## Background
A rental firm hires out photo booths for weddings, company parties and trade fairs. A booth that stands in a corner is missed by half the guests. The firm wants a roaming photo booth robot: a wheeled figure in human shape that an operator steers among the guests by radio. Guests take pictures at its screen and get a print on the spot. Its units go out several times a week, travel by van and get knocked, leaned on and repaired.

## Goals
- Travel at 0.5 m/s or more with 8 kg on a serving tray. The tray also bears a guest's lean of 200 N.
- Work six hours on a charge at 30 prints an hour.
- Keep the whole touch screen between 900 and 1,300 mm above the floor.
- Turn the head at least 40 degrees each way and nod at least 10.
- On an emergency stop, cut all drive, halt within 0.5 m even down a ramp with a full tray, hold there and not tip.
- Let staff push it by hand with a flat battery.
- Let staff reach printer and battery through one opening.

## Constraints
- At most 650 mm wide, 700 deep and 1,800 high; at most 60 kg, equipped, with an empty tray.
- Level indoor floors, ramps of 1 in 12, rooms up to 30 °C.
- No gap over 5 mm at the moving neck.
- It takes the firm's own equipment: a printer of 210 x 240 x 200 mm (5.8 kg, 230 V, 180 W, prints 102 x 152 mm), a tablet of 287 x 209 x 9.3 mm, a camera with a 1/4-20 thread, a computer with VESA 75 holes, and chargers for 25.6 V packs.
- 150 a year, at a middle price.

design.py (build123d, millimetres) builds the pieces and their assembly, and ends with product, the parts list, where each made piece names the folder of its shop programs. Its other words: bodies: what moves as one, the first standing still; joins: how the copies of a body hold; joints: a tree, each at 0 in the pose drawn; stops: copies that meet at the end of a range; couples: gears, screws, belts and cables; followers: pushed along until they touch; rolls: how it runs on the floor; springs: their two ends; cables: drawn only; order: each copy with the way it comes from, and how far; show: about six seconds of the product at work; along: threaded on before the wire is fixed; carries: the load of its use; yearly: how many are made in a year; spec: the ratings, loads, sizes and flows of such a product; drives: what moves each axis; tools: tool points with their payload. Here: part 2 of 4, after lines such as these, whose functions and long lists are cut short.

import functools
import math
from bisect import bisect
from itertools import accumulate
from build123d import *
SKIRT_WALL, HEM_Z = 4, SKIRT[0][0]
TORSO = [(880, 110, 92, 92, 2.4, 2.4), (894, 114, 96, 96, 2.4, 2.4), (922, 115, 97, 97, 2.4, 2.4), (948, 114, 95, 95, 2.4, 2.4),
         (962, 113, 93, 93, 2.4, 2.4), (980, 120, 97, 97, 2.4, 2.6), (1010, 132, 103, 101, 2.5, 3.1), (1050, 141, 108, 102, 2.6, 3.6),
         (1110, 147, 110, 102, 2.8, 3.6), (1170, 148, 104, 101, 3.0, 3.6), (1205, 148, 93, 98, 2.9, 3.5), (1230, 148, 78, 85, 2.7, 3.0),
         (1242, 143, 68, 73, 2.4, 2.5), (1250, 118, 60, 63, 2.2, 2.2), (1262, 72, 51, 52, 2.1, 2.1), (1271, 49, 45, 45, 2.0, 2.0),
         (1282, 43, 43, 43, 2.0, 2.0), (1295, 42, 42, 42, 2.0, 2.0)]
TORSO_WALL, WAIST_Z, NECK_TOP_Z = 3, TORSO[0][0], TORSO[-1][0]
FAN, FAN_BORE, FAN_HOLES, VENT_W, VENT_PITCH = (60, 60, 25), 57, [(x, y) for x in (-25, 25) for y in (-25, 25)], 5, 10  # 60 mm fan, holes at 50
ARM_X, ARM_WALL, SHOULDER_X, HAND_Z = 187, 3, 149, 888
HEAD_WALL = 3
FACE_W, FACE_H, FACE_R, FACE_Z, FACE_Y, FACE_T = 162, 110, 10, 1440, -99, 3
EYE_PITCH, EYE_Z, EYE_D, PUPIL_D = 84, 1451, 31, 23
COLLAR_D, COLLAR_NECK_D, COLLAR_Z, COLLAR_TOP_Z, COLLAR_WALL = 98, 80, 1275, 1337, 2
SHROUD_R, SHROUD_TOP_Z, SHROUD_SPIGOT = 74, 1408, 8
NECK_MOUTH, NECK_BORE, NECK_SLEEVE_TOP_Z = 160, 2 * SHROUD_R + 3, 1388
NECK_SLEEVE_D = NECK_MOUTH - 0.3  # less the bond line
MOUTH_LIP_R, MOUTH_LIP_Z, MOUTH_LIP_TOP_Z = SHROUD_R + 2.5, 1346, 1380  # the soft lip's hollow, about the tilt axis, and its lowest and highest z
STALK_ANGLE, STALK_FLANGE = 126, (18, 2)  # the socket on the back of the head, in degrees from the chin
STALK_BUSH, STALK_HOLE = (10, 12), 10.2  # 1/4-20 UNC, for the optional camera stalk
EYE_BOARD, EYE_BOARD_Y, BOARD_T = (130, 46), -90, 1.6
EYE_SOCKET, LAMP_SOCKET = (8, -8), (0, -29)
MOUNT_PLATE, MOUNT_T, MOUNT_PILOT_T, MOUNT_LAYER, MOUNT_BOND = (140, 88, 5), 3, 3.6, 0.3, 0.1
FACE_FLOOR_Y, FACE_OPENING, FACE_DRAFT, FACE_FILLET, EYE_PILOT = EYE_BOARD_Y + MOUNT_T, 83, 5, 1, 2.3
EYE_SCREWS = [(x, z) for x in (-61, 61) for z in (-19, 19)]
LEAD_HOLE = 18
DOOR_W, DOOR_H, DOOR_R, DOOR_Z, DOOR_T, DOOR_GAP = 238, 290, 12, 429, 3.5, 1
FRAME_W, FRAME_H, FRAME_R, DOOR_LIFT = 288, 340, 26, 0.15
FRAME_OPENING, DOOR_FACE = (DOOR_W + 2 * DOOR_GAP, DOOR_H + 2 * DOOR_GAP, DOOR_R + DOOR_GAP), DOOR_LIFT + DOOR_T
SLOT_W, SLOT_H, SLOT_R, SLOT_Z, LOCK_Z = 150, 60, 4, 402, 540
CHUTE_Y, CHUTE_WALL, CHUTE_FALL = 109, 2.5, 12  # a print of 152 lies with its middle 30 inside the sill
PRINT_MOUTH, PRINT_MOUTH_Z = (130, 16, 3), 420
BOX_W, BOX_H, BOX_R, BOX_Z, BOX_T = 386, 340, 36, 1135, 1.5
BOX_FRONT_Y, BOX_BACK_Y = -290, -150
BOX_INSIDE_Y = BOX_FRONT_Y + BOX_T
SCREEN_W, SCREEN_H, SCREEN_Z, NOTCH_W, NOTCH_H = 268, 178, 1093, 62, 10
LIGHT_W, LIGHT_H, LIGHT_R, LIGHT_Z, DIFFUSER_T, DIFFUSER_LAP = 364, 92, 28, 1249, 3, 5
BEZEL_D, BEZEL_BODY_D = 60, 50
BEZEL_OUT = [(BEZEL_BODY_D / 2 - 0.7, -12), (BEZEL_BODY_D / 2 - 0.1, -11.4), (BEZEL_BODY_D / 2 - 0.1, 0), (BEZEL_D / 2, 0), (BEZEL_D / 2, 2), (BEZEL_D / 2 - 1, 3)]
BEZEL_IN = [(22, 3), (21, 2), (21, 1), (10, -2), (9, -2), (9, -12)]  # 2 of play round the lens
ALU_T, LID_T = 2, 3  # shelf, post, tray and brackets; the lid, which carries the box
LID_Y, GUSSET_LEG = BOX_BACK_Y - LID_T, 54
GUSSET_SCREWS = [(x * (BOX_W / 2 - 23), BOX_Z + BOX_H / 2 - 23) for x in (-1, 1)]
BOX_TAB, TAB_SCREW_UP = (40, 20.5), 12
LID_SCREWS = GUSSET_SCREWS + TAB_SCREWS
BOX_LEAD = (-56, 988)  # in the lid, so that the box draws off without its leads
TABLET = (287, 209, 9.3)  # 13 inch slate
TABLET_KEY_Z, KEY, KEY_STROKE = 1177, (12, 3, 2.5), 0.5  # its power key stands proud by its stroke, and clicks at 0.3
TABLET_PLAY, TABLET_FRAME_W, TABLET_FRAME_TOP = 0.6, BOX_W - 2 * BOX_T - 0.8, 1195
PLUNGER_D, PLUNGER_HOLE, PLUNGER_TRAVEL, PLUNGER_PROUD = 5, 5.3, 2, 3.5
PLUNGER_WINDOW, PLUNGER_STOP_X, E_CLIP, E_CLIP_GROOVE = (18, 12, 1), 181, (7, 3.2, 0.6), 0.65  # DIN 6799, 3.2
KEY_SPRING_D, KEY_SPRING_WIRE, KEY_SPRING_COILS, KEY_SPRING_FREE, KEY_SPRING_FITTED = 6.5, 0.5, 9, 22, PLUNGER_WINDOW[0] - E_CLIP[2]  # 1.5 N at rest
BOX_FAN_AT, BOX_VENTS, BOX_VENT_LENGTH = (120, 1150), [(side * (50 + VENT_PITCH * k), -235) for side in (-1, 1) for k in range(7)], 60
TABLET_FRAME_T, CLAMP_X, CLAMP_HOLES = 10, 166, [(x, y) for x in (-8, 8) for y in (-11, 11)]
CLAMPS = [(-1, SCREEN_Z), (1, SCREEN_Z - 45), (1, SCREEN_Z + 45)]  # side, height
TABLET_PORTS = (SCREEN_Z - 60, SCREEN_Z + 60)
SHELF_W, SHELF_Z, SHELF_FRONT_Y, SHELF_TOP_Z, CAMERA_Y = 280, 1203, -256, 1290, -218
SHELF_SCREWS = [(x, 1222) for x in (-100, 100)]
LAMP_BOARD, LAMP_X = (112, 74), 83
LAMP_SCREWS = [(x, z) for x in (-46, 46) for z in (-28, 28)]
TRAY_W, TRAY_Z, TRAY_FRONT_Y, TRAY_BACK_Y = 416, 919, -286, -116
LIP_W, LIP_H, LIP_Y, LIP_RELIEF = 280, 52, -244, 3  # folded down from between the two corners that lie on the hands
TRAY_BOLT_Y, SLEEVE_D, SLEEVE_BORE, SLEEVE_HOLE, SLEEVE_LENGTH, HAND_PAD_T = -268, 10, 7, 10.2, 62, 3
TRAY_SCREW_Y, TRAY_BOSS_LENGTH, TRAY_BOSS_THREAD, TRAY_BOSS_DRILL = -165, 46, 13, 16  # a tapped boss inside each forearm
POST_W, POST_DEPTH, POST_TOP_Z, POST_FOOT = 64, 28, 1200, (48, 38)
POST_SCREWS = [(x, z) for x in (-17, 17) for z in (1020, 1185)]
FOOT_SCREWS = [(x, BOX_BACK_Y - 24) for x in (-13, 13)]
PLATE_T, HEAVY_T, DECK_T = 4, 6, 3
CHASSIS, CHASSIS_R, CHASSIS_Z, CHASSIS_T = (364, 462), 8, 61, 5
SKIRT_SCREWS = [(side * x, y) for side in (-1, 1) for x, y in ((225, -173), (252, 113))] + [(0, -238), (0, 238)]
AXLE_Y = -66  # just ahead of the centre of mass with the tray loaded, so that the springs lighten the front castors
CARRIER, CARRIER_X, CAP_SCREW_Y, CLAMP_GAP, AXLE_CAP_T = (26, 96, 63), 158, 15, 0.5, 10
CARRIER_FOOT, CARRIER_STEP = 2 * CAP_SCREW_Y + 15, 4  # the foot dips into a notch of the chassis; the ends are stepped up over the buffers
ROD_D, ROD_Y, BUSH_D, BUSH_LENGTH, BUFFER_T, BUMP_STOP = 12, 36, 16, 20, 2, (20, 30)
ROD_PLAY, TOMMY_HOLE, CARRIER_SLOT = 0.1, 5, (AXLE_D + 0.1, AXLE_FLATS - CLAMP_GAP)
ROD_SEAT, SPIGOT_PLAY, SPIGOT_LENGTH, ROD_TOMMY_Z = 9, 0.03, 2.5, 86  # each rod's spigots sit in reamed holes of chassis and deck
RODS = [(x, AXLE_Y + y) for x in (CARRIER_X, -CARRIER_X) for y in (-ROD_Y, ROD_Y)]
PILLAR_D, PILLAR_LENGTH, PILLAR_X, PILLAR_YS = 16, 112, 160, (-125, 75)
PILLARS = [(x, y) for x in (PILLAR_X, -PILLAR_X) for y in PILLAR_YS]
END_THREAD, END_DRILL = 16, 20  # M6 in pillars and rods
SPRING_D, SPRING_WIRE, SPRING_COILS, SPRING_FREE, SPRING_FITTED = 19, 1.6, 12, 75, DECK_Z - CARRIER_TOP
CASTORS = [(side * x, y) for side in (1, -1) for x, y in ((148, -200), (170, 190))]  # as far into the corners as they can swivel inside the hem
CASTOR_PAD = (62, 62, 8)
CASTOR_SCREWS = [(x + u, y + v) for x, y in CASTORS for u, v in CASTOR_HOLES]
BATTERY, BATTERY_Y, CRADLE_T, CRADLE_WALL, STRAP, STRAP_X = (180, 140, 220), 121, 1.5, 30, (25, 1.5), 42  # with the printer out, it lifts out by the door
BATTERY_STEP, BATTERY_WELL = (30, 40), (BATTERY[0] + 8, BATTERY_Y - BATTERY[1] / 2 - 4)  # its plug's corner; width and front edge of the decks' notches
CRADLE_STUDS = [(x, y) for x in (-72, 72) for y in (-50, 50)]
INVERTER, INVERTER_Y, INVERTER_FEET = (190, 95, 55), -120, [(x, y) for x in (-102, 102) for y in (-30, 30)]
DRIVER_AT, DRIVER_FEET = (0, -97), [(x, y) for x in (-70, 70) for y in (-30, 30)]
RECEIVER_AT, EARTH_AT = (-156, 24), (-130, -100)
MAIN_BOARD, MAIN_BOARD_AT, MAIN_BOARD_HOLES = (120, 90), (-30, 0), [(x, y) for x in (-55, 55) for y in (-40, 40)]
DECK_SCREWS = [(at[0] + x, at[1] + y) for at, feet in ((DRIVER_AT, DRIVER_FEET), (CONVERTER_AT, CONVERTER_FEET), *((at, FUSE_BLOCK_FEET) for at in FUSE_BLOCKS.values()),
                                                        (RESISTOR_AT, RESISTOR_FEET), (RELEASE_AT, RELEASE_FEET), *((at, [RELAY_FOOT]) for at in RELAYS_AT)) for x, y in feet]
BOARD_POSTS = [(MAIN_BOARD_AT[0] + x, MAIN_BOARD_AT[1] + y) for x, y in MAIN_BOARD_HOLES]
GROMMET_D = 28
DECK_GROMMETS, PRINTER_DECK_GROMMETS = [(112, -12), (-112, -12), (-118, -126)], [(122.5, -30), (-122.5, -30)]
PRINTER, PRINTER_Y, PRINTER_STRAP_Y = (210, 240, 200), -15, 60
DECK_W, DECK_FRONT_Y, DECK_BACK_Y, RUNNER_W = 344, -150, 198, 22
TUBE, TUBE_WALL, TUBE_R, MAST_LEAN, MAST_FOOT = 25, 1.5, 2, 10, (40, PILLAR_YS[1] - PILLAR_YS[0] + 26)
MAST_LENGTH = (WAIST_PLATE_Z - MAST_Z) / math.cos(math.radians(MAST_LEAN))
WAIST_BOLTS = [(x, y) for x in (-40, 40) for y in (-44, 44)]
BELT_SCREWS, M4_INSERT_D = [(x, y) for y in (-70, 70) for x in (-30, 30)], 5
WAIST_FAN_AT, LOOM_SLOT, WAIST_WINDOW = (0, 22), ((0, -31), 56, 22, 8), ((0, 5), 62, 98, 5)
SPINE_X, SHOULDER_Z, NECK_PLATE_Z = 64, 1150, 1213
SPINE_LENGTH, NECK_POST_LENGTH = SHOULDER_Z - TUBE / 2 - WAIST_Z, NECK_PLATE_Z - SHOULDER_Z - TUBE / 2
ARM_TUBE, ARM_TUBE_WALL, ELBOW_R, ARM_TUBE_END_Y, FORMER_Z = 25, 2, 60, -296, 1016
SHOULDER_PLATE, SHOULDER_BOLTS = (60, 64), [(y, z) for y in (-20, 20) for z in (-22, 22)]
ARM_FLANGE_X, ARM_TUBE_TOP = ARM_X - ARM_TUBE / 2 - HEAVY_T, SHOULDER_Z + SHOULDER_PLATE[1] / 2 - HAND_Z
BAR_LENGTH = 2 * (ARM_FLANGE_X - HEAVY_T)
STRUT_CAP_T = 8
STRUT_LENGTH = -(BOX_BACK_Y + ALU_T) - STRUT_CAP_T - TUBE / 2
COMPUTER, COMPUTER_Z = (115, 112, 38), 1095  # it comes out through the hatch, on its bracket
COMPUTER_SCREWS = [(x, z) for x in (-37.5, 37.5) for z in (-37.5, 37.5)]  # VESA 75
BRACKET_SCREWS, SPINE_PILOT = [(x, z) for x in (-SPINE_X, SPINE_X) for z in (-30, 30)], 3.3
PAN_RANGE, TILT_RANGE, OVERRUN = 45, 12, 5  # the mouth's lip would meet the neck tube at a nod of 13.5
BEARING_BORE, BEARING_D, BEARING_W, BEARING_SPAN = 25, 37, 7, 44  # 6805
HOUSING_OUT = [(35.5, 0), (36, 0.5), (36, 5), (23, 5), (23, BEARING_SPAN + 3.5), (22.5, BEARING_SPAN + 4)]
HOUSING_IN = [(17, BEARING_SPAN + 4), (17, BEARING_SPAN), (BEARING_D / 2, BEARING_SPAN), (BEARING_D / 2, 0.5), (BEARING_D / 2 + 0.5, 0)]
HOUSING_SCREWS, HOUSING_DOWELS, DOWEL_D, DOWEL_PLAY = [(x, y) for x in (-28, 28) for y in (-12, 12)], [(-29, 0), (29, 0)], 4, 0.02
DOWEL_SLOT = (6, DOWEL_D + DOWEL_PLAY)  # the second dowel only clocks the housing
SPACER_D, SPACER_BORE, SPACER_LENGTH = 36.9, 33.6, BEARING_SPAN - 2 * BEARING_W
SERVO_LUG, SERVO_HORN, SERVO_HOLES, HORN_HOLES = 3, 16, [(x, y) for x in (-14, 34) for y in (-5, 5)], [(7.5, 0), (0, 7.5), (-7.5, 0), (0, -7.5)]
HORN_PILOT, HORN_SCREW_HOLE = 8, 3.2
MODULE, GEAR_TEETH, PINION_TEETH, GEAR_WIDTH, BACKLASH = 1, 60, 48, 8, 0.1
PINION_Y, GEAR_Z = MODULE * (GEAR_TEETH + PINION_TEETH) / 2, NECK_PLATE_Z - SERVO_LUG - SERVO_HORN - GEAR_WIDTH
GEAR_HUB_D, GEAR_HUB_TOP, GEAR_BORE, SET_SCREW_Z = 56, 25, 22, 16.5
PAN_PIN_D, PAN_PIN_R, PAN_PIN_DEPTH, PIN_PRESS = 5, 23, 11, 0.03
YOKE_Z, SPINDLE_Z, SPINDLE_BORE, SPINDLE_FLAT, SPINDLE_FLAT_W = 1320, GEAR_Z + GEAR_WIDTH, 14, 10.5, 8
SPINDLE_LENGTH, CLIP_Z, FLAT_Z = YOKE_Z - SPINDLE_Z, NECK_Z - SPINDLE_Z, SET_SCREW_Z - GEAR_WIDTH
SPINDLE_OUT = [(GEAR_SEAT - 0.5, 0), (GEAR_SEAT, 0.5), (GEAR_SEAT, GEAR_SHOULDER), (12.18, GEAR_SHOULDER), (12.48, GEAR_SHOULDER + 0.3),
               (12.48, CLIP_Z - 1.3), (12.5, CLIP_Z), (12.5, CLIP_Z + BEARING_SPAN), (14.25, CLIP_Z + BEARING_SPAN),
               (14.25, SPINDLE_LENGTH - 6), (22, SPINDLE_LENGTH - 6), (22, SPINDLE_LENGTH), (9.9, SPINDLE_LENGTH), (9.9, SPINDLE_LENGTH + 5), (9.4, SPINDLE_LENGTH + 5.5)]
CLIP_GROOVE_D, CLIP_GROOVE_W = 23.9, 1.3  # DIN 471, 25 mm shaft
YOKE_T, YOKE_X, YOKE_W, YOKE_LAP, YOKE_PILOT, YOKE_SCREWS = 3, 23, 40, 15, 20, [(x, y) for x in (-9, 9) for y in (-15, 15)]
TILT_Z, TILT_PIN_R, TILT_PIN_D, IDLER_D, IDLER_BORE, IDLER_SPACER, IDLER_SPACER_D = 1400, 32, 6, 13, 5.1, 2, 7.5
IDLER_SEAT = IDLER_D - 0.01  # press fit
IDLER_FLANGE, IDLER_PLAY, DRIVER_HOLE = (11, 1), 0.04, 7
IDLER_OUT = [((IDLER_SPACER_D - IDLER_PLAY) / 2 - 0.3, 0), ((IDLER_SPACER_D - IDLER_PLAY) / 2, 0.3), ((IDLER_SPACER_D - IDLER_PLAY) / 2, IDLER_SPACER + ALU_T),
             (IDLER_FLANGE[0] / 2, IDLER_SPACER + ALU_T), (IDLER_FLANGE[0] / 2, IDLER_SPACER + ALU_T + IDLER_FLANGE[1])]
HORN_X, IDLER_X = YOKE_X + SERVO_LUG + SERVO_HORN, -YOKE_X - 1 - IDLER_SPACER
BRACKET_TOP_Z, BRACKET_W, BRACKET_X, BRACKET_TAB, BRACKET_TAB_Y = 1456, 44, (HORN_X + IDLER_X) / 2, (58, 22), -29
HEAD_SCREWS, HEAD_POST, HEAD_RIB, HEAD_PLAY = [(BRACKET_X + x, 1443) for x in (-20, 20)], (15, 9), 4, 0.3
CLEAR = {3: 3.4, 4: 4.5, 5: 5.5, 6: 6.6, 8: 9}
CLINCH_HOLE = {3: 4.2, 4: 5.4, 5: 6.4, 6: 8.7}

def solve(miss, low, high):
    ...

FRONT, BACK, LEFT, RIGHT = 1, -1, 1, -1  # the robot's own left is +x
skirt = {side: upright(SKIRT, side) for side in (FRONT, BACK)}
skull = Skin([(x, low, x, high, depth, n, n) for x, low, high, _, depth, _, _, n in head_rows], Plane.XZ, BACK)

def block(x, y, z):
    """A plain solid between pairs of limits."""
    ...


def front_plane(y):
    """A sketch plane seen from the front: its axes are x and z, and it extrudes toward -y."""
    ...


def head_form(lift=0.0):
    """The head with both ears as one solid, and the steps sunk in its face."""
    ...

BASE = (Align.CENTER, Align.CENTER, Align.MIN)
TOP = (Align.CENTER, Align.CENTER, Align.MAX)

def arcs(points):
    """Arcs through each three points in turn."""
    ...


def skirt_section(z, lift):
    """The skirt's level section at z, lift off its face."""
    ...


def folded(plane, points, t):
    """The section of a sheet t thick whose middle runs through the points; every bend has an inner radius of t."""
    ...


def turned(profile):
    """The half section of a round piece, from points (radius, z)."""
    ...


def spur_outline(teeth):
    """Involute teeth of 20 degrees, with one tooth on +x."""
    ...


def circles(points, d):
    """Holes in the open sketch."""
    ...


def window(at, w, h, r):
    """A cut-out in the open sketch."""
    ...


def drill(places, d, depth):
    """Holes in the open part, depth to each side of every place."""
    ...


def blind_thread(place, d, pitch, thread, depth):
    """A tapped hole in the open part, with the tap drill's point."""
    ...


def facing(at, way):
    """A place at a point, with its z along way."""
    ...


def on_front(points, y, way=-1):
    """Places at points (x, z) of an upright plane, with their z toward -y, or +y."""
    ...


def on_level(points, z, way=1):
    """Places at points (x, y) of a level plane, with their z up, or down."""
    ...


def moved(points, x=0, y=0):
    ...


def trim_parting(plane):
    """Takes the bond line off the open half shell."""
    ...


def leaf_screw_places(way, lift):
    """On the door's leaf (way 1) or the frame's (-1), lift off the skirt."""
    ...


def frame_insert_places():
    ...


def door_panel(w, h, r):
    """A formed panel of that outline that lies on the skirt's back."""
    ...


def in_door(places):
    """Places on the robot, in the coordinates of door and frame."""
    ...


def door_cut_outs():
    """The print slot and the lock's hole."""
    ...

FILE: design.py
def make_door_frame():
    with BuildPart() as frame:
        add(door_panel(FRAME_W, FRAME_H, FRAME_R))
        with BuildSketch():
            RectangleRounded(*FRAME_OPENING)
        extrude(amount=60, both=True, mode=Mode.SUBTRACT)
        drill(in_door(frame_insert_places()), CLEAR[3], 8)
    return frame.part


def make_door():
    cut_outs = door_cut_outs()
    with BuildPart() as door:
        add(door_panel(DOOR_W, DOOR_H, DOOR_R))
        for outline in cut_outs:
            extrude(outline, 20, both=True, mode=Mode.SUBTRACT)
        drill(in_door(leaf_screw_places(1, 0)), CLEAR[3], 8)
    return door.part


def make_print_chute():
    sill, top = SLOT_Z - SLOT_H / 2, SLOT_Z + SLOT_H / 2
    sill_y, mouth_y = (skirt[BACK].spot(x, sill).origin.Y for x in (SLOT_W / 2, 0))
    with BuildPart() as chute:  # a pocket whose floor falls inward, so that each print slides back against the wall under the printer's mouth
        for wall, mode in ((CHUTE_WALL, Mode.ADD), (0, Mode.SUBTRACT)):
            back = CHUTE_Y + CHUTE_WALL - wall
            low = sill - wall - (sill_y - back) * math.tan(math.radians(CHUTE_FALL))
            with BuildSketch(Plane.YZ):
                Polygon((back, low), (sill_y, sill - wall), (mouth_y + 10, sill - wall), (mouth_y + 10, top + wall), (back, top + wall), align=None)
            extrude(amount=SLOT_W / 2 + wall, both=True, mode=mode)
        with BuildSketch(front_plane(CHUTE_Y)):
            with Locations((0, PRINT_MOUTH_Z)):
                RectangleRounded(*PRINT_MOUTH)
        extrude(amount=-CHUTE_WALL, mode=Mode.SUBTRACT)
        add(skirt[BACK].body(DOOR_LIFT - 0.1, (280, 470), 10), mode=Mode.INTERSECT)
    return chute.part


# ================================================================ Head
def stalk_place():
    s, t = skull.length / 2, math.radians(STALK_ANGLE)
    return Plane(skull.point(s, t), x_dir=(1, 0, 0), z_dir=skull.normal(s, t)).location


def make_head():
    outside, room = head_form(), head_form(-HEAD_WALL)
    with BuildPart() as head:  # one seamless shell, ears and all; rotomoulded in rigid PVC, as it is too large for the filament printer
        add(outside)
        add(room, mode=Mode.SUBTRACT)
        with Locations((0, 0, NECK_SLEEVE_TOP_Z)):
            Cylinder(NECK_MOUTH / 2, 60, align=TOP, rotation=(0, 0, 45), mode=Mode.SUBTRACT)
        drill(on_front([(BRACKET_X, FACE_Z)], FACE_FLOOR_Y), FACE_OPENING, HEAD_WALL + 1)
        drill(on_front(moved(EYE_SCREWS, y=EYE_Z), FACE_FLOOR_Y), EYE_PILOT, HEAD_WALL + 1)
        drill([stalk_place()], STALK_HOLE, 2 * HEAD_WALL)
    return head.part


def make_neck_sleeve():
    outside = head_form()
    with BuildPart() as liner:  # bonded in the head's mouth, flush with the skin
        with BuildSketch(Plane.XY.offset(NECK_SLEEVE_TOP_Z).rotated((0, 0, 45))):
            Circle(NECK_SLEEVE_D / 2)
            Circle(NECK_BORE / 2, mode=Mode.SUBTRACT)
        extrude(amount=-60)
        add(outside, mode=Mode.INTERSECT)
        bore = liner.faces().filter_by(GeomType.CYLINDER).sort_by(lambda wall: wall.radius)[0]
        fillet(bore.edges().filter_by(GeomType.BSPLINE), 1)
    return liner.part


def mouth_lip(side):
    """The front or back half of the soft lip that fills the head's mouth round the neck's ball."""
    hollow = [(math.sqrt(MOUTH_LIP_R ** 2 - (TILT_Z - z) ** 2), z) for z in (MOUTH_LIP_TOP_Z, (MOUTH_LIP_TOP_Z + MOUTH_LIP_Z) / 2, MOUTH_LIP_Z)]
    wall = [(NECK_BORE / 2 - 0.1, z) for z in (MOUTH_LIP_Z, MOUTH_LIP_TOP_Z)]
    section = Plane.XZ * Face(Wire([*arcs(hollow), Edge.make_line(hollow[-1], wall[0]), Edge.make_line(wall[0], wall[1]), Edge.make_line(wall[1], hollow[0])]))
    outside = head_form()
    with BuildPart() as lip:  # taped in the neck sleeve, flush with the skin
        revolve(Rot(0, 0, 90 + 90 * side) * section, Axis.Z, 180)
        add(outside, mode=Mode.INTERSECT)
        trim_parting(Plane.XZ)
    return lip.part


def make_front_lip():
    return mouth_lip(FRONT)


def make_back_lip():
    return mouth_lip(BACK)


def make_head_mount():
    inside, post_end = BRACKET_TAB[0] + 2 * HEAD_PLAY, BRACKET_TAB_Y - FACE_FLOOR_Y
    with BuildPart() as mount:  # its plate is bonded in the face, under the eye board; its shelf lies on the tilt bracket, whose tab meets two posts between two cheeks
        with BuildSketch(front_plane(FACE_FLOOR_Y)):
            with Locations((0, FACE_Z)):
                RectangleRounded(*MOUNT_PLATE)
            circles(moved(EYE_SCREWS, y=EYE_Z), CLEAR[3])
        extrude(amount=MOUNT_T)
        with BuildSketch(front_plane(FACE_FLOOR_Y)):
            with Locations((BRACKET_X, FACE_Z)):
                Circle(FACE_OPENING / 2 - HEAD_PLAY)
        extrude(amount=-MOUNT_PILOT_T)
        chamfer(mount.faces().sort_by(Axis.Y)[-1].edges(), 0.6)
        with BuildSketch(front_plane(FACE_FLOOR_Y)) as channel:
            with Locations((BRACKET_X, BRACKET_TOP_Z - BRACKET_TAB[1])):
                Rectangle(inside + 2 * HEAD_RIB, BRACKET_TAB[1] + HEAD_RIB, align=(Align.CENTER, Align.MIN))
                Rectangle(inside, BRACKET_TAB[1], align=(Align.CENTER, Align.MIN), mode=Mode.SUBTRACT)
            chamfer(channel.vertices().group_by(Axis.Y)[0], 1)
        extrude(amount=FACE_FLOOR_Y + BRACKET_W / 2 + 1)
        with Locations((BRACKET_X, 0, BRACKET_TOP_Z)):
            Box(inside + 2 * HEAD_RIB, BRACKET_W + 2, HEAD_RIB, align=BASE)
        with BuildSketch(front_plane(FACE_FLOOR_Y)):
            for (x, z), toward in zip(HEAD_SCREWS, (Align.MAX, Align.MIN)):
                with Locations((x, z)):
                    Circle(HEAD_POST[0] / 2)
                    Rectangle(HEAD_RIB, BRACKET_TOP_Z - z + 1, align=(Align.CENTER, Align.MIN))
                    Rectangle(inside / 2 - abs(x - BRACKET_X) + 1, HEAD_RIB, align=(toward, Align.CENTER))
        extrude(amount=-post_end)
        drill(on_front(HEAD_SCREWS, FACE_FLOOR_Y), HEAD_POST[1], post_end - HEAD_RIB)
        drill(on_front(HEAD_SCREWS, BRACKET_TAB_Y), CLEAR[4], HEAD_RIB + 1)
        for layers, length in ((1, HEAD_POST[1]), (2, CLEAR[4])):  # a slot and a square, over which the printer bridges each screw's seat
            with BuildSketch(*(front_plane(BRACKET_TAB_Y - HEAD_RIB).location * Pos(x, z) for x, z in HEAD_SCREWS)):
                Rectangle(length + 0.1, CLEAR[4] + 0.1)
                Circle(HEAD_POST[1] / 2, mode=Mode.INTERSECT)
            extrude(amount=-layers * MOUNT_LAYER, mode=Mode.SUBTRACT)
        with BuildSketch(front_plane(FACE_FLOOR_Y)):  # for the board's plug
            with Locations((EYE_SOCKET[0], EYE_Z + EYE_SOCKET[1])):
                RectangleRounded(20, 16, 3)
        extrude(amount=MOUNT_PILOT_T + 1, both=True, mode=Mode.SUBTRACT)
    return mount.part


def make_face_window():
    with BuildPart() as pane:  # bonded on its ledge with a peelable silicone, as the head's screws lie behind it
        with BuildSketch():
            RectangleRounded(FACE_W, FACE_H, FACE_R)
            circles([(side * EYE_PITCH / 2, EYE_Z - FACE_Z) for side in (-1, 1)], EYE_D + 0.2)
        extrude(amount=FACE_T)
    return pane.part


def make_eye_ring():
    with BuildPart() as ring:  # light guide over a ring of LEDs
        with BuildSketch():
            Circle(EYE_D / 2)
            Circle(PUPIL_D / 2 + 0.1, mode=Mode.SUBTRACT)
        extrude(amount=FACE_T)
    return ring.part


def make_pupil():
    with BuildPart() as disc:
        Cylinder(PUPIL_D / 2, FACE_T, align=BASE)
    return disc.part


def make_collar():
    low, high, step, top, wall = COLLAR_D / 2, COLLAR_NECK_D / 2, NECK_TOP_Z - COLLAR_Z, COLLAR_TOP_Z - COLLAR_Z, COLLAR_WALL
    with BuildPart() as collar:
        revolve(turned([(low - wall, 0), (low, 0), (low, step + 8), (low - 3, step + 11), (high, step + 11), (high, top), (high - wall, top),
                        (high - wall, step + 6), (TORSO[-1][1] + 0.2, step + 0.5), (TORSO[-2][1] + 0.2, TORSO[-2][0] - COLLAR_Z)]), Axis.Z)
    return collar.part


def make_neck_shroud():
    neck, wall = COLLAR_NECK_D / 2, COLLAR_WALL
    spigot, seat, top, hollow = neck - wall - 0.15, COLLAR_TOP_Z - TILT_Z, SHROUD_TOP_Z - TILT_Z, SHROUD_R - wall
    foot, rim, inner_rim = (neck, -math.sqrt(SHROUD_R ** 2 - neck ** 2)), *((math.sqrt(r ** 2 - top ** 2), top) for r in (SHROUD_R, hollow))
    rise = solve(lambda h: math.hypot(spigot - wall + h, seat + h) - hollow, 15, -seat)
    knee = (spigot - wall + rise, seat + rise)
    with BuildPart() as shroud:  # about the tilt axis; its inside ends in a cone of 45 degrees, which prints without support
        with BuildSketch(Plane.XZ):
            with BuildLine():
                Polyline(knee, (spigot - wall, seat), (spigot - wall, seat - SHROUD_SPIGOT), (spigot - 0.5, seat - SHROUD_SPIGOT),
                         (spigot, seat - SHROUD_SPIGOT + 0.5), (spigot, seat), (neck, seat), foot)
                RadiusArc(foot, rim, -SHROUD_R)
                Line(rim, inner_rim)
                RadiusArc(inner_rim, knee, hollow)
            make_face()
        revolve(axis=Axis.Z)
    return shroud.part


# ================================================================ Base
def make_chassis_plate():
    with BuildPart() as plate:
        with BuildSketch():
            RectangleRounded(*CHASSIS, CHASSIS_R)
            for x, y in SKIRT_SCREWS:
                SlotCenterPoint((x * 0.8, y if x else y * 0.9), (x, y), 28)
            with Locations(*CASTORS[1::2]):
                RectangleRounded(*CASTOR_PAD)
            for side in (LEFT, RIGHT):
                window((side * (CARRIER_X + 8), AXLE_Y), CARRIER[0] + 26, 48, 5)
                for y in (-1, 1):
                    window((side * STRAP_X, BATTERY_Y + y * (BATTERY[1] / 2 + 2.75)), STRAP[0] + 4, 5, 2)
            window((0, -15), 220, 86, 16)
            window((0, -141), 170, 126, 16)
            circles(PILLARS, CLEAR[6])
            circles(RODS, ROD_SEAT)
            circles(SKIRT_SCREWS + moved(CRADLE_STUDS, y=BATTERY_Y), CLEAR[5])
            circles(CASTOR_SCREWS, 5)
            circles([*moved(INVERTER_FEET, y=INVERTER_Y), EARTH_AT], 4)
        extrude(amount=CHASSIS_T)
    return plate.part


def battery_well():
    """The notch in the open sketch of a deck that the battery lifts out through."""
    window((0, BATTERY_WELL[1] + 100), BATTERY_WELL[0], 200, 5)


def make_middle_deck():
    with BuildPart() as deck:
        with BuildSketch() as outline:
            with Locations((0, (DECK_FRONT_Y + DECK_BACK_Y) / 2)):
                Rectangle(DECK_W, DECK_BACK_Y - DECK_FRONT_Y)
            fillet(outline.vertices().group_by(Axis.Y)[0], 24)
            fillet(outline.vertices().group_by(Axis.Y)[-1], 45)
            battery_well()
            circles(PILLARS, CLEAR[6])
            circles(RODS, ROD_SEAT)
            circles(DECK_SCREWS, CLINCH_HOLE[4])
            circles(BOARD_POSTS, CLINCH_HOLE[3])
            circles(DECK_GROMMETS, GROMMET_D)
            window(DRIVER_AT, 110, 70, 12)
            window(MAIN_BOARD_AT, 84, 60, 12)
        extrude(amount=DECK_T)
    return deck.part


def make_printer_deck():
    front = PRINTER_Y - PRINTER[1] / 2
    with BuildPart() as deck:  # its runners carry the printer past the battery and out over the sill
        with BuildSketch():
            with Locations((0, PRINTER_Y)):
                RectangleRounded(2 * PILLAR_X + MAST_FOOT[0], PRINTER[1] + 10, 12)
            with Locations((0, DECK_BACK_Y / 2)):
                RectangleRounded(BATTERY_WELL[0] + 2 * RUNNER_W, DECK_BACK_Y, 8)
            battery_well()
            circles(PILLARS, CLEAR[6])
            circles(PRINTER_DECK_GROMMETS, GROMMET_D)
            window((0, (front + BATTERY_WELL[1]) / 2), 184, BATTERY_WELL[1] - front - 44, 30)  # the way to the main board and the relays
            for side in (LEFT, RIGHT):
                window((side * (PRINTER[0] + STRAP[1]) / 2, PRINTER_STRAP_Y), 5, STRAP[0] + 4, 2)
        extrude(amount=DECK_T)
    return deck.part


def tapped_bar(profile, tommy_z):
    """A turned bar that is tapped M6 at both ends, with a hole for a tommy bar."""
    low, high = profile[0][1], profile[-1][1]
    with BuildPart() as bar:
        revolve(turned([(0, low), *profile, (0, high)]), Axis.Z)
        for z, way in ((low, -1), (high, 1)):
            blind_thread(facing((0, 0, z), (0, 0, way)), 6, 1, END_THREAD, END_DRILL)
        drill([facing((0, 0, tommy_z), (1, 0, 0))], TOMMY_HOLE, PILLAR_D)
    return bar.part


def both_ends(end):
    return [*end, *((r, PILLAR_LENGTH - z) for r, z in end[::-1])]


PILLAR_END = [(PILLAR_D / 2 - 0.5, 0), (PILLAR_D / 2, 0.5)]
ROD_END = [((ROD_SEAT - SPIGOT_PLAY) / 2 - 0.4, -SPIGOT_LENGTH), ((ROD_SEAT - SPIGOT_PLAY) / 2, 0.4 - SPIGOT_LENGTH), ((ROD_SEAT - SPIGOT_PLAY) / 2, 0),
           ((ROD_D - ROD_PLAY) / 2 - 0.3, 0), ((ROD_D - ROD_PLAY) / 2, 0.3)]


def make_pillar():
    return tapped_bar(both_ends(PILLAR_END), PILLAR_LENGTH / 2)


def make_guide_rod():
    return tapped_bar(both_ends(ROD_END), ROD_TOMMY_Z)


def make_wheel_carrier():
    with BuildPart() as carrier:
        Box(*CARRIER, align=BASE)
        Box(CARRIER[0], *CARRIER_SLOT, align=BASE, mode=Mode.SUBTRACT)
        with Locations(*((0, side * (CARRIER[1] + CARRIER_FOOT) / 4, 0) for side in (-1, 1))):
            Box(CARRIER[0], (CARRIER[1] - CARRIER_FOOT) / 2, CARRIER_STEP, align=BASE, mode=Mode.SUBTRACT)
        with Locations((0, -ROD_Y, 0), (0, ROD_Y, 0)):
            Cylinder(BUSH_D / 2, CARRIER[2], align=BASE, mode=Mode.SUBTRACT)
        chamfer(carrier.edges().filter_by(GeomType.CIRCLE), 0.5)
        for place in on_level([(0, -CAP_SCREW_Y), (0, CAP_SCREW_Y)], 0, -1):
            blind_thread(place, 6, 1, END_THREAD, END_DRILL)
        blind_thread(Pos(0, 0, CARRIER[2]), 6, 1, END_THREAD + 4, END_DRILL + 4)
    return carrier.part


def make_axle_cap():
    with BuildPart() as cap:
        with BuildSketch():
            RectangleRounded(CARRIER[0], CARRIER_FOOT, 3)
            circles([(0, -CAP_SCREW_Y), (0, CAP_SCREW_Y)], CLEAR[6])
        extrude(amount=AXLE_CAP_T)
    return cap.part


def ring(d, bore, high):
    with BuildPart() as part:
        with BuildSketch():
            Circle(d / 2)
            Circle(bore / 2, mode=Mode.SUBTRACT)
        extrude(amount=high)
    return part.part


def make_wheel_spring():
    """The room that the coil takes up as fitted."""
    return ring(SPRING_D, SPRING_D - 2 * SPRING_WIRE, SPRING_FITTED)


def make_rebound_buffer():
    return ring(22, ROD_D, BUFFER_T)


def make_battery_cradle():
    x, y, t = (BATTERY[0] + 4 + CRADLE_T) / 2, (BATTERY[1] + 1 + CRADLE_T) / 2 + 0.75, CRADLE_T
    with BuildPart() as cradle:
        extrude(folded(Plane.XZ, [(-x, CRADLE_WALL), (-x, t / 2), (x, t / 2), (x, CRADLE_WALL)], t), y - 4, both=True)
        extrude(folded(Plane.YZ, [(-y, CRADLE_WALL), (-y, t / 2), (y, t / 2), (y, CRADLE_WALL)], t), x - 4, both=True)
        drill([(u, v, 0) for u, v in CRADLE_STUDS], 5, 2 * t)
    return cradle.part


# ================================================================ Mast, torso frame and arm tubes
def square_tube(length):
    with BuildPart() as tube:
        with BuildSketch():
            RectangleRounded(TUBE, TUBE, TUBE_R)
            RectangleRounded(TUBE - 2 * TUBE_WALL, TUBE - 2 * TUBE_WALL, TUBE_R - TUBE_WALL, mode=Mode.SUBTRACT)
        extrude(amount=length)
    return tube.part


def make_mast_upright():
    level = Vector(math.sin(math.radians(MAST_LEAN)), 0, math.cos(math.radians(MAST_LEAN)))
    with BuildPart() as upright:
        with Locations((0, 0, -10)):
            add(square_tube(MAST_LENGTH + 20))
        split(bisect_by=Plane((0, 0, 0), z_dir=level), keep=Keep.TOP)
        split(bisect_by=Plane((0, 0, MAST_LENGTH), z_dir=level), keep=Keep.BOTTOM)
    return upright.part


def make_mast_foot():
    with BuildPart() as foot:
        with BuildSketch():
            with Locations((0, sum(PILLAR_YS) / 2)):
                RectangleRounded(*MAST_FOOT, 10)
            circles([(0, y) for y in PILLAR_YS], CLEAR[6])
            circles([(0, 0)], 10)  # drains the tube
        extrude(amount=HEAVY_T)
    return foot.part


def waist_disc(bolt_hole, belt_hole):
    """In the open sketch, a plate that fills the skirt's waist, with vents for the tubes."""
    add(skirt_section(WAIST_Z, -SKIRT_WALL - 0.8))
    circles(WAIST_BOLTS, bolt_hole)
    circles(BELT_SCREWS, belt_hole)
    circles([(-SPINE_X, 0), (SPINE_X, 0)], 10)


def make_waist_plate():
    with BuildPart() as plate:
        with BuildSketch():
            waist_disc(CLEAR[6], 10)  # the belt screws' heads drop into it and lead the torso to its place
            window(*WAIST_WINDOW)
        extrude(amount=PLATE_T, dir=(0, 0, 1))
    return plate.part


def make_torso_plate():
    with BuildPart() as plate:
        with BuildSketch():
            waist_disc(CLINCH_HOLE[6], CLEAR[4])
            window(*LOOM_SLOT)
            circles([WAIST_FAN_AT], FAN_BORE)
            circles(moved(FAN_HOLES, *WAIST_FAN_AT), CLEAR[4])
        extrude(amount=PLATE_T, dir=(0, 0, 1))
    return plate.part


def spine_holes():
    return on_front([(0, COMPUTER_Z - WAIST_Z + z) for _, z in BRACKET_SCREWS[:2]], TUBE / 2, 1)

def make_spine_tube():
    with BuildPart() as tube:
        add(square_tube(SPINE_LENGTH))
        drill(spine_holes(), SPINE_PILOT, 4)
    return tube.part


def make_shoulder_bar():
    return square_tube(BAR_LENGTH)


def make_neck_post():
    return square_tube(NECK_POST_LENGTH)


def make_chest_strut():
    return square_tube(STRUT_LENGTH)


def make_strut_cap():
    with BuildPart() as cap:
        with BuildSketch():
            RectangleRounded(TUBE, TUBE, TUBE_R)
            circles([(0, 0)], 8)
        extrude(amount=STRUT_CAP_T)
    return cap.part


def shoulder_flange(hole):
    with BuildPart() as plate:
        with BuildSketch():
            RectangleRounded(*SHOULDER_PLATE, 5)
            circles(SHOULDER_BOLTS, hole)
            circles([(0, 0)], 8)  # vents the bar
        extrude(amount=HEAVY_T)
    return plate.part


def make_shoulder_plate():
    return shoulder_flange(CLEAR[6])


def make_arm_flange():
    return shoulder_flange(6)


def make_arm_tube():
    with BuildPart() as tube:
        with BuildLine(Plane.YZ):
            FilletPolyline((0, ARM_TUBE_TOP), (0, 0), (ARM_TUBE_END_Y, 0), radius=ELBOW_R)
        with BuildSketch(Plane.XY.offset(ARM_TUBE_TOP)):
            Circle(ARM_TUBE / 2)
            Circle(ARM_TUBE / 2 - ARM_TUBE_WALL, mode=Mode.SUBTRACT)
        sweep()
        drill([(0, y, 0) for y in (TRAY_BOLT_Y, TRAY_SCREW_Y)], SLEEVE_HOLE, ARM_TUBE)
    return tube.part


def make_tray_sleeve():
    return ring(SLEEVE_D, SLEEVE_BORE, SLEEVE_LENGTH)


def make_tray_boss():
    with BuildPart() as boss:
        Cylinder(SLEEVE_D / 2, TRAY_BOSS_LENGTH, align=BASE)
        blind_thread(Pos(0, 0, TRAY_BOSS_LENGTH), 6, 1, TRAY_BOSS_THREAD, TRAY_BOSS_DRILL)
    return boss.part


def make_hand_pad():
    return ring(26, SLEEVE_D, HAND_PAD_T)


def make_computer_bracket():
    with BuildPart() as bracket:
        with BuildSketch():
            RectangleRounded(2 * SPINE_X + 20, 96, 8)
            circles(COMPUTER_SCREWS + BRACKET_SCREWS, CLEAR[4])
            window((0, 0), 56, 56, 10)
        extrude(amount=ALU_T)
    return bracket.part


# ================================================================ Neck
def make_neck_plate():
    sweep_angle = PAN_RANGE + OVERRUN - 1
    with BuildPart() as plate:
        with BuildSketch():
            with Locations((0, 18)):
                RectangleRounded(2 * SPINE_X + 34, 112, 12)
            circles([(0, 0)], 34)
            circles([(-SPINE_X, 0), (SPINE_X, 0)], 10)
            circles(HOUSING_SCREWS, 4)
            circles(HOUSING_DOWELS, DOWEL_D - PIN_PRESS)
            window((10, PINION_Y), 41, 21, 0.5)
            circles(moved(SERVO_HOLES, y=PINION_Y), 4)  # M4 fills the servo's lug holes: with the dowels it holds the gears' centres within 0.15
            with BuildLine(mode=Mode.PRIVATE) as track:  # the stop pin's slot
                CenterArc((0, 0), PAN_PIN_R, 90 - sweep_angle, 2 * sweep_angle)
            SlotArc(track.edge(), PAN_PIN_D + 1, mode=Mode.SUBTRACT)
        extrude(amount=PLATE_T)
    return plate.part


def make_pan_housing():
    with BuildPart() as housing:
        revolve(turned(HOUSING_OUT + HOUSING_IN), Axis.Z)
        drill([(x, y, 0) for x, y in HOUSING_SCREWS], CLEAR[4], 6)
        drill([(*HOUSING_DOWELS[0], 0)], DOWEL_D + DOWEL_PLAY, 6)
        with BuildSketch():
            with Locations(HOUSING_DOWELS[1]):
                SlotOverall(*DOWEL_SLOT)
        extrude(amount=6, mode=Mode.SUBTRACT)
    return housing.part


def make_bearing_spacer():
    return ring(SPACER_D, SPACER_BORE, SPACER_LENGTH)


def make_pan_spindle():
    bore, top = SPINDLE_BORE / 2, SPINDLE_OUT[-1][1]
    with BuildPart() as spindle:
        revolve(turned(SPINDLE_OUT + [(bore + 0.5, top), (bore, top - 0.5), (bore, 0.5), (bore + 0.5, 0)]), Axis.Z)
        with Locations((0, 0, CLIP_Z - CLIP_GROOVE_W)):
            add(ring(BEARING_BORE + 1, CLIP_GROOVE_D, CLIP_GROOVE_W), mode=Mode.SUBTRACT)
        add(block((-8, 8), (SPINDLE_FLAT, 15), (FLAT_Z - SPINDLE_FLAT_W / 2, FLAT_Z + SPINDLE_FLAT_W / 2)), mode=Mode.SUBTRACT)
        with Locations(*on_level(YOKE_SCREWS, SPINDLE_LENGTH)):
            Cylinder(1.5, 6, align=TOP, mode=Mode.SUBTRACT)
    return spindle.part


def make_pan_gear():
    with BuildPart() as gear:
        extrude(spur_outline(GEAR_TEETH), GEAR_WIDTH, dir=(0, 0, 1))
        Cylinder(GEAR_HUB_D / 2, GEAR_HUB_TOP, align=BASE)
        drill([(0, 0, 0)], GEAR_BORE, GEAR_HUB_TOP)
        chamfer(gear.edges().filter_by(lambda e: e.geom_type == GeomType.CIRCLE and abs(e.radius - GEAR_BORE / 2) < 1e-6), 0.5)
        drill([(0, -PAN_PIN_R, 0)], PAN_PIN_D - PIN_PRESS, GEAR_HUB_TOP)
        drill([facing((0, GEAR_HUB_D / 2, SET_SCREW_Z), (0, 1, 0))], 5, 20)
    return gear.part


def pinion_holes():
    return [Rot(0, 0, 180 / PINION_TEETH) * place for place in on_level(HORN_HOLES, GEAR_WIDTH)]


def make_pan_pinion():
    with BuildPart() as pinion:
        extrude(spur_outline(PINION_TEETH), GEAR_WIDTH, dir=(0, 0, 1))
        drill([(0, 0, 0)], HORN_PILOT, GEAR_WIDTH)
        drill(pinion_holes(), HORN_SCREW_HOLE, GEAR_WIDTH)
    return pinion.part


def yoke_cheek(side, floor, over):
    """An angle whose foot lies floor above the spindle, round its pilot; the two cheeks' feet lap."""
    x, t, axis = side * (YOKE_X - YOKE_T / 2), YOKE_T, TILT_Z - YOKE_Z
    with BuildPart() as cheek:
        extrude(folded(Plane.XZ, [(-side * YOKE_LAP, floor + t / 2), (x, floor + t / 2), (x, axis + over)], t), YOKE_W / 2, both=True)
        fillet(cheek.edges().filter_by(Axis.X).group_by(Axis.Z)[-1], 8)
        drill([(0, 0, floor)], YOKE_PILOT, 2 * t)
        drill([(u, v, floor) for u, v in YOKE_SCREWS], CLEAR[3], 2 * t)
    return cheek.part


def make_servo_cheek():
    with BuildPart() as cheek:
        add(yoke_cheek(LEFT, 0, 21))
        with BuildSketch(Plane((YOKE_X, 0, TILT_Z - YOKE_Z), (0, 1, 0), (1, 0, 0))):
            with Locations((0, -10)):
                RectangleRounded(21, 41, 0.5)
            with Locations(*((v, -u) for u, v in SERVO_HOLES)):
                Circle(1.5)
        extrude(amount=-YOKE_T, mode=Mode.SUBTRACT)
    return cheek.part


def make_idler_cheek():
    with BuildPart() as cheek:
        add(yoke_cheek(RIGHT, YOKE_T, 14))
        for drop, d in ((0, IDLER_SEAT), (TILT_PIN_R, TILT_PIN_D - PIN_PRESS)):
            drill([facing((-YOKE_X, 0, TILT_Z - YOKE_Z - drop), (1, 0, 0))], d, YOKE_T)
    return cheek.part


def make_tilt_bracket():
    t, top, tab = ALU_T, BRACKET_TOP_Z - TILT_Z - ALU_T / 2, BRACKET_TAB_Y + ALU_T / 2
    left, right = IDLER_X - t / 2, HORN_X + t / 2
    notch = math.radians(TILT_RANGE + OVERRUN) + math.asin(TILT_PIN_D / 2 / TILT_PIN_R)
    with BuildPart() as bracket:
        extrude(folded(Plane.XZ, [(left, -TILT_PIN_R - 2), (left, top), (right, top), (right, -14)], t), BRACKET_W / 2, both=True)
        fillet(bracket.edges().filter_by(Axis.X).filter_by_position(Axis.Z, -20, -10), 10)
        fillet(bracket.edges().filter_by(Axis.X).group_by(Axis.Z)[0], 3)
        extrude(folded(Plane.YZ.offset(BRACKET_X), [(0, top), (tab, top), (tab, top + t / 2 - BRACKET_TAB[1])], t), BRACKET_TAB[0] / 2, both=True)
        fillet(bracket.edges().filter_by(Axis.Y).filter_by_position(Axis.Y, tab - 0.1, tab + 0.1), 3)
        drill(on_front(moved(HEAD_SCREWS, y=-TILT_Z), tab), CLINCH_HOLE[4], t)
        drill(on_level(YOKE_SCREWS, top), DRIVER_HOLE, t)  # a driver reaches the yoke's screws through these
        with BuildSketch(Plane.YZ.offset(right)):
            Circle(4.1)
            with Locations(*HORN_HOLES):
                Circle(1.6)
        with BuildSketch(Plane.YZ.offset(left)):
            Polygon((0, 0), (-50 * math.sin(notch), -50 * math.cos(notch)), (50 * math.sin(notch), -50 * math.cos(notch)), align=None)  # the stop pin's notch
            Circle(TILT_PIN_R - TILT_PIN_D / 2 - 1, mode=Mode.SUBTRACT)
            Circle(IDLER_SPACER_D / 2)
        extrude(amount=t, both=True, mode=Mode.SUBTRACT)
    return bracket.part


def make_idler_spacer():
    with BuildPart() as spacer:  # goes in from outside, on its screw, through the bracket's leg
        revolve(turned([*IDLER_OUT, (IDLER_BORE / 2, IDLER_OUT[-1][1]), (IDLER_BORE / 2, 0)]), Axis.Z)
    return spacer.part


# ================================================================ Tray and booth box
def make_tray():
    t, root = ALU_T, LIP_Y + 4 * ALU_T
    with BuildPart() as tray:
        with BuildSketch() as top:
            with Locations((0, (TRAY_FRONT_Y + TRAY_BACK_Y) / 2)):
                RectangleRounded(TRAY_W, TRAY_BACK_Y - TRAY_FRONT_Y, 10)
            with Locations((0, root)):
                Rectangle(LIP_W + 2 * LIP_RELIEF, 2 * LIP_H, align=(Align.CENTER, Align.MAX), mode=Mode.SUBTRACT)
            fillet(top.vertices().group_by(Axis.Y)[0].sort_by_distance((0, 0, 0))[:2], 5)
            circles([(side * ARM_X, y) for side in (LEFT, RIGHT) for y in (TRAY_BOLT_Y, TRAY_SCREW_Y)], CLEAR[6])
            circles(FOOT_SCREWS, CLINCH_HOLE[5])
        extrude(amount=t)
        extrude(folded(Plane.YZ, [(root + 5, t / 2), (LIP_Y + t / 2, t / 2), (LIP_Y + t / 2, t - LIP_H)], t), LIP_W / 2, both=True)
        fillet(tray.edges().filter_by(Axis.Y).group_by(Axis.Z)[0], 2)
    return tray.part


def make_box_post():
    t, x, y, floor = ALU_T, (POST_W - ALU_T) / 2, BOX_BACK_Y + ALU_T / 2, TRAY_Z + ALU_T
    with BuildPart() as post:
        channel = [(-x, BOX_BACK_Y + POST_DEPTH), (-x, y), (x, y), (x, BOX_BACK_Y + POST_DEPTH)]
        extrude(folded(Plane.XY.offset(POST_TOP_Z), channel, t), POST_TOP_Z - floor - 5 * t, dir=(0, 0, -1))
        extrude(folded(Plane.YZ, [(y, floor + 20), (y, floor + t / 2), (BOX_BACK_Y - POST_FOOT[1], floor + t / 2)], t), POST_FOOT[0] / 2, both=True)
        drill(on_level(FOOT_SCREWS, floor), CLEAR[5], 2 * t)
        drill(on_front(POST_SCREWS, y), CLINCH_HOLE[5], t)
        drill(on_front([(0, SHOULDER_Z)], y), CLEAR[8], t)
    return post.part


def make_box_face():
    with BuildPart() as plate:
        with BuildSketch():
            RectangleRounded(BOX_W, BOX_H, BOX_R)
            window((0, SCREEN_Z - BOX_Z), SCREEN_W, SCREEN_H, 2)
            window((0, SCREEN_Z - BOX_Z + SCREEN_H / 2), NOTCH_W, 2 * NOTCH_H, 2)  # for the tablet's own camera
            window((0, LIGHT_Z - BOX_Z), LIGHT_W, LIGHT_H, LIGHT_R)
        extrude(amount=BOX_T)
    return plate.part


def make_box_wrap():
    with BuildPart() as wrap:
        with BuildSketch():
            RectangleRounded(BOX_W, BOX_H, BOX_R)
            RectangleRounded(BOX_W - 2 * BOX_T, BOX_H - 2 * BOX_T, BOX_R - BOX_T, mode=Mode.SUBTRACT)
            with Locations((0, -BOX_H / 2)):
                Rectangle(0.4, 10, mode=Mode.SUBTRACT)  # the weld seam
        extrude(amount=BOX_BACK_Y - BOX_INSIDE_Y)
        drill([facing((-BOX_W / 2, TABLET_KEY_Z - BOX_Z, BOX_BACK_Y - BOX_INSIDE_Y - TABLET[2] / 2), (1, 0, 0))], PLUNGER_D + 1.5, 5)
        with BuildSketch(Plane.XZ.offset(BOX_H / 2)):
            with Locations(*((x, BOX_BACK_Y - y) for x, y in BOX_VENTS)):
                SlotOverall(BOX_VENT_LENGTH, VENT_W, rotation=90)
        extrude(amount=-BOX_T, mode=Mode.SUBTRACT)
    return wrap.part


def make_box_gusset():
    screw_x, screw_z = GUSSET_SCREWS[-1][0], GUSSET_SCREWS[-1][1] - BOX_Z
    x, z = BOX_W / 2 - BOX_T - 0.1 - screw_x, BOX_H / 2 - BOX_T - 0.1 - screw_z
    with BuildPart() as gusset:
        with BuildSketch() as outline:
            Polygon((x, z), (x - GUSSET_LEG, z), (x - GUSSET_LEG, z - 4), (x - 4, z - GUSSET_LEG), (x, z - GUSSET_LEG), align=None)
            fillet(outline.vertices().sort_by_distance((x, z, 0))[0], BOX_R - BOX_T - 0.1)
            circles([(0, 0)], CLINCH_HOLE[4])
        extrude(amount=BOX_T)
    return gusset.part


def make_box_tab():
    with BuildPart() as tab:
        with BuildSketch() as outline:
            with Locations((0, 0.1 - TAB_SCREW_UP)):
                Rectangle(*BOX_TAB, align=(Align.CENTER, Align.MIN))
            fillet(outline.vertices().group_by(Axis.Y)[-1], 6)
            circles([(0, 0)], CLINCH_HOLE[4])
        extrude(amount=BOX_T)
    return tab.part


def make_box_lid():
    with BuildPart() as lid:
        with BuildSketch():
            RectangleRounded(BOX_W - 2 * BOX_T - 2, BOX_H - 2 * BOX_T - 2, BOX_R - BOX_T - 1)
            circles(moved(LID_SCREWS + SHELF_SCREWS, y=-BOX_Z), CLEAR[4])
            circles(moved(POST_SCREWS, y=-BOX_Z), CLEAR[5])
            circles([(0, SHOULDER_Z - BOX_Z)], CLEAR[8])
            circles(moved([BOX_LEAD], y=-BOX_Z), LEAD_HOLE)
            with Locations(*moved([BOX_FAN_AT], y=-BOX_Z)):
                circles(FAN_HOLES, CLEAR[4])
                for rise in ((VENT_W + LID_T) * k for k in range(-3, 4)):  # the fan's grille
                    with Locations((0, rise)):
                        SlotOverall(round(math.sqrt(FAN_BORE ** 2 - 4 * rise ** 2)), VENT_W, mode=Mode.SUBTRACT)
        extrude(amount=LID_T)
    return lid.part


def make_diffuser():
    with BuildPart() as pane:
        with BuildSketch():
            RectangleRounded(LIGHT_W + 2 * DIFFUSER_LAP, LIGHT_H + 2 * DIFFUSER_LAP, LIGHT_R + DIFFUSER_LAP)
            circles([(0, 0)], BEZEL_BODY_D)
        extrude(amount=DIFFUSER_T)
    return pane.part


def make_lens_bezel():
    with BuildPart() as bezel:
        revolve(turned(BEZEL_OUT + BEZEL_IN), Axis.Z)
    return bezel.part


def clamp_places():
    """Each toggle clamp stands on the tablet frame, with its x toward the tablet."""
    return [Plane((side * CLAMP_X, BOX_INSIDE_Y + TABLET_FRAME_T, z), x_dir=(-side, 0, 0), z_dir=(0, 1, 0)).location for side, z in CLAMPS]


def make_tablet_frame(bored=True):
    floor, key = BOX_Z - BOX_H / 2 + BOX_T + 0.1 - SCREEN_Z, TABLET_KEY_Z - SCREEN_Z
    with BuildPart() as frame:
        with BuildSketch():
            with Locations((0, TABLET_FRAME_TOP - SCREEN_Z)):
                RectangleRounded(TABLET_FRAME_W, 186, 4, align=(Align.CENTER, Align.MAX))
            with Locations((0, floor)):
                RectangleRounded(TABLET[0] + 22, 64, 16, align=(Align.CENTER, Align.MIN))
            window((0, 20), TABLET[0] + TABLET_PLAY, TABLET[1] + 40, 4)
            window((-TABLET[0] / 2, key), 8, KEY[0] + 4, 2)
            window((PLUNGER_WINDOW[0] / 2 - PLUNGER_STOP_X, key), *PLUNGER_WINDOW)
            for z in TABLET_PORTS:
                window((-TABLET[0] / 2, z - SCREEN_Z), 52, 14, 4)
            circles([(side * CLAMP_X + u, z - SCREEN_Z + v) for side, z in CLAMPS for u, v in CLAMP_HOLES], 2.2)
        extrude(amount=TABLET_FRAME_T)
        if bored:
            drill([plunger_bore()], PLUNGER_HOLE, (TABLET_FRAME_W - TABLET[0]) / 2)
    return frame.part


def plunger_bore():
    """The outer mouth of the plunger's bore in the tablet frame."""
    return facing((-TABLET_FRAME_W / 2, TABLET_KEY_Z - SCREEN_Z, TABLET_FRAME_T - TABLET[2] / 2), (-1, 0, 0))


# From the plunger's tip, at the tablet's key, to its button, which stands out of the box's right side
PLUNGER_TIP_X = TABLET[0] / 2 + PLUNGER_TRAVEL
PLUNGER_LENGTH, PLUNGER_SEAT = BOX_W / 2 + PLUNGER_PROUD - PLUNGER_TIP_X, PLUNGER_STOP_X - PLUNGER_TIP_X
PLUNGER_OUT = [(PLUNGER_D / 2 - 0.5, 0), (PLUNGER_D / 2, 0.5), (PLUNGER_D / 2, PLUNGER_LENGTH - 0.5), (PLUNGER_D / 2 - 0.5, PLUNGER_LENGTH)]


def make_key_plunger():
    with BuildPart() as plunger:
        revolve(turned([(0, 0), *PLUNGER_OUT, (0, PLUNGER_LENGTH)]), Axis.Z)
        with Locations((0, 0, PLUNGER_SEAT - E_CLIP_GROOVE)):
            add(ring(PLUNGER_D + 1, E_CLIP[1], E_CLIP_GROOVE), mode=Mode.SUBTRACT)
    return plunger.part


def make_key_spring():
    """The room that the coil takes up as fitted."""
    return ring(KEY_SPRING_D, KEY_SPRING_D - 2 * KEY_SPRING_WIRE, KEY_SPRING_FITTED)


def lamp_screws():
    return [(side * LAMP_X + x, LIGHT_Z + z) for side in (LEFT, RIGHT) for x, z in LAMP_SCREWS]


def make_camera_shelf():
    t = ALU_T
    back, front, level = LID_Y - t / 2, SHELF_FRONT_Y + t / 2, SHELF_Z + t / 2
    with BuildPart() as shelf:
        extrude(folded(Plane.YZ, [(back, SHELF_Z + 32), (back, level), (front, level), (front, SHELF_TOP_Z)], t), SHELF_W / 2, both=True)
        drill(on_front(SHELF_SCREWS, back), CLINCH_HOLE[4], t)
        drill(on_front(lamp_screws(), front), CLINCH_HOLE[3], t)
        drill(on_front([(0, LIGHT_Z)], front), 52, t)
        with BuildSketch(Plane.XY.offset(level)):
            with Locations((0, CAMERA_Y + 10)):
                SlotCenterToCenter(30, 6.8, rotation=90)  # 1/4-20 camera screw
            with Locations((-80, -200), (80, -200)):
                RectangleRounded(80, 56, 12)
        extrude(amount=t, both=True, mode=Mode.SUBTRACT)
    return shelf.part


# ================================================================ Circuit boards
def bare_board(outline, holes, d):
    with BuildPart() as board:
        with BuildSketch():
            RectangleRounded(*outline, 3)
            circles(holes, d)
        extrude(amount=BOARD_T)
    return board.part


def make_main_board():
    return bare_board(MAIN_BOARD, MAIN_BOARD_HOLES, 3.2)


def make_eye_board():
    return bare_board(EYE_BOARD, EYE_SCREWS, 3.2)


def make_lamp_board():
    return bare_board(LAMP_BOARD, LAMP_SCREWS, 3.2)


# ================================================================ Standard parts
def screw(d, length, head, high, kind):
    """A "cap", "button" or "tapping" screw; z = 0 is the face under the head."""
    r, h = d / 2, head / 2
    tip = [(0, -length), (0.3, -length), (r, 0.8 * d - length)] if kind == "tapping" else [(0, -length), (0.76 * r, -length), (r, 0.12 * d - length)]
    crown = [(h, 0.9 * high), (0.9 * h, high)] if kind == "cap" else [(h, 0.15 * high), (0.9 * h, 0.4 * high), (0.7 * h, 0.75 * high), (0.42 * h, high)]
    with BuildPart() as part:
        revolve(turned([*tip, (r, 0), (h, 0), *crown, (0, high)]), Axis.Z)
        with BuildSketch(Plane.XY.offset(high)):
            if kind == "tapping":
                Rectangle(0.8 * d, 0.2 * d)
                Rectangle(0.2 * d, 0.8 * d)
            else:
                RegularPolygon((0.4 if kind == "cap" else 0.31) * d, 6, major_radius=False)
        extrude(amount=-0.55 * high, mode=Mode.SUBTRACT)
    return part.part


@functools.cache
def cap_screw(d, length):
    return screw(d, length, {3: 5.5, 4: 7, 5: 8.5, 6: 10}[d], d, "cap")


@functools.cache
def button_screw(d, length):
    return screw(d, length, {3: 5.7, 4: 7.6, 5: 9.5, 6: 10.5, 8: 14}[d], 0.55 * d, "button")


@functools.cache
def tapping_screw(d, length):
    return screw(d, length, *{2.2: (4.2, 1.8), 2.9: (5.5, 2.4), 4.2: (8, 3.3)}[d], "tapping")


@functools.cache
def hex_nut(d, flats, high):
    with BuildPart() as nut:
        with BuildSketch():
            RegularPolygon(flats / 2, 6, major_radius=False)
            Circle(d / 2, mode=Mode.SUBTRACT)
        extrude(amount=high)
    return nut.part


def round_part(*profile):
    with BuildPart() as part:
        revolve(turned(profile), Axis.Z)
    return part.part


@functools.cache
def clinch_nut(d):
    body, high = {4: (7.9, 2), 5: (8.7, 2), 6: (11, 4)}[d]
    return round_part((d / 2, -0.9), (CLINCH_HOLE[d] / 2, -0.9), (CLINCH_HOLE[d] / 2, 0), (body / 2, 0), (body / 2, high), (d / 2, high))


@functools.cache
def rod(d, z0, z1):
    return round_part((0, z0), (d / 2 - 0.3, z0), (d / 2, z0 + 0.3), (d / 2, z1 - 0.3), (d / 2 - 0.3, z1), (0, z1))


@functools.cache
def sleeve(d, bore, z0, z1):
    return round_part((bore / 2, z0), (d / 2, z0), (d / 2, z1), (bore / 2, z1))


@functools.cache
def grommet(hole, wall):
    """z = 0 is the panel's outer face."""
    r = hole / 2
    return round_part((r - 2, -wall - 2), (r - 0.5, -wall - 2), (r + 0.8, -wall - 0.4), (r + 0.8, -wall - 0.1), (r, -wall - 0.1), (r, 0), (r + 2.5, 0), (r + 2.5, 1.5), (r - 2, 1.5))


def make_idler_nut():
    with BuildPart() as nut:  # nylon insert, M5
        add(hex_nut(5, 8, 4.7))
        add(round_part((2.5, 4.7), (3.75, 4.7), (3.2, 6.2), (2.5, 6.2)))
    return nut.part


def make_stalk_socket():
    (d, length), (flange, high) = STALK_BUSH, STALK_FLANGE
    return round_part((3.175, -length), (d / 2, -length), (d / 2, 0), (flange / 2, 0), (flange / 2, high - 1), (flange / 2 - 1, high), (3.175, high))


def make_circlip():
    with BuildPart() as clip:
        add(sleeve(29.5, CLIP_GROOVE_D, 0, 1.2))
        add(block((-20, 0), (-2, 2), (0, 2)), mode=Mode.SUBTRACT)
    return clip.part


def make_e_clip():
    with BuildPart() as clip:
        add(ring(*E_CLIP))
        add(block((0, 5), (-1.35, 1.35), (0, 1)), mode=Mode.SUBTRACT)
    return clip.part
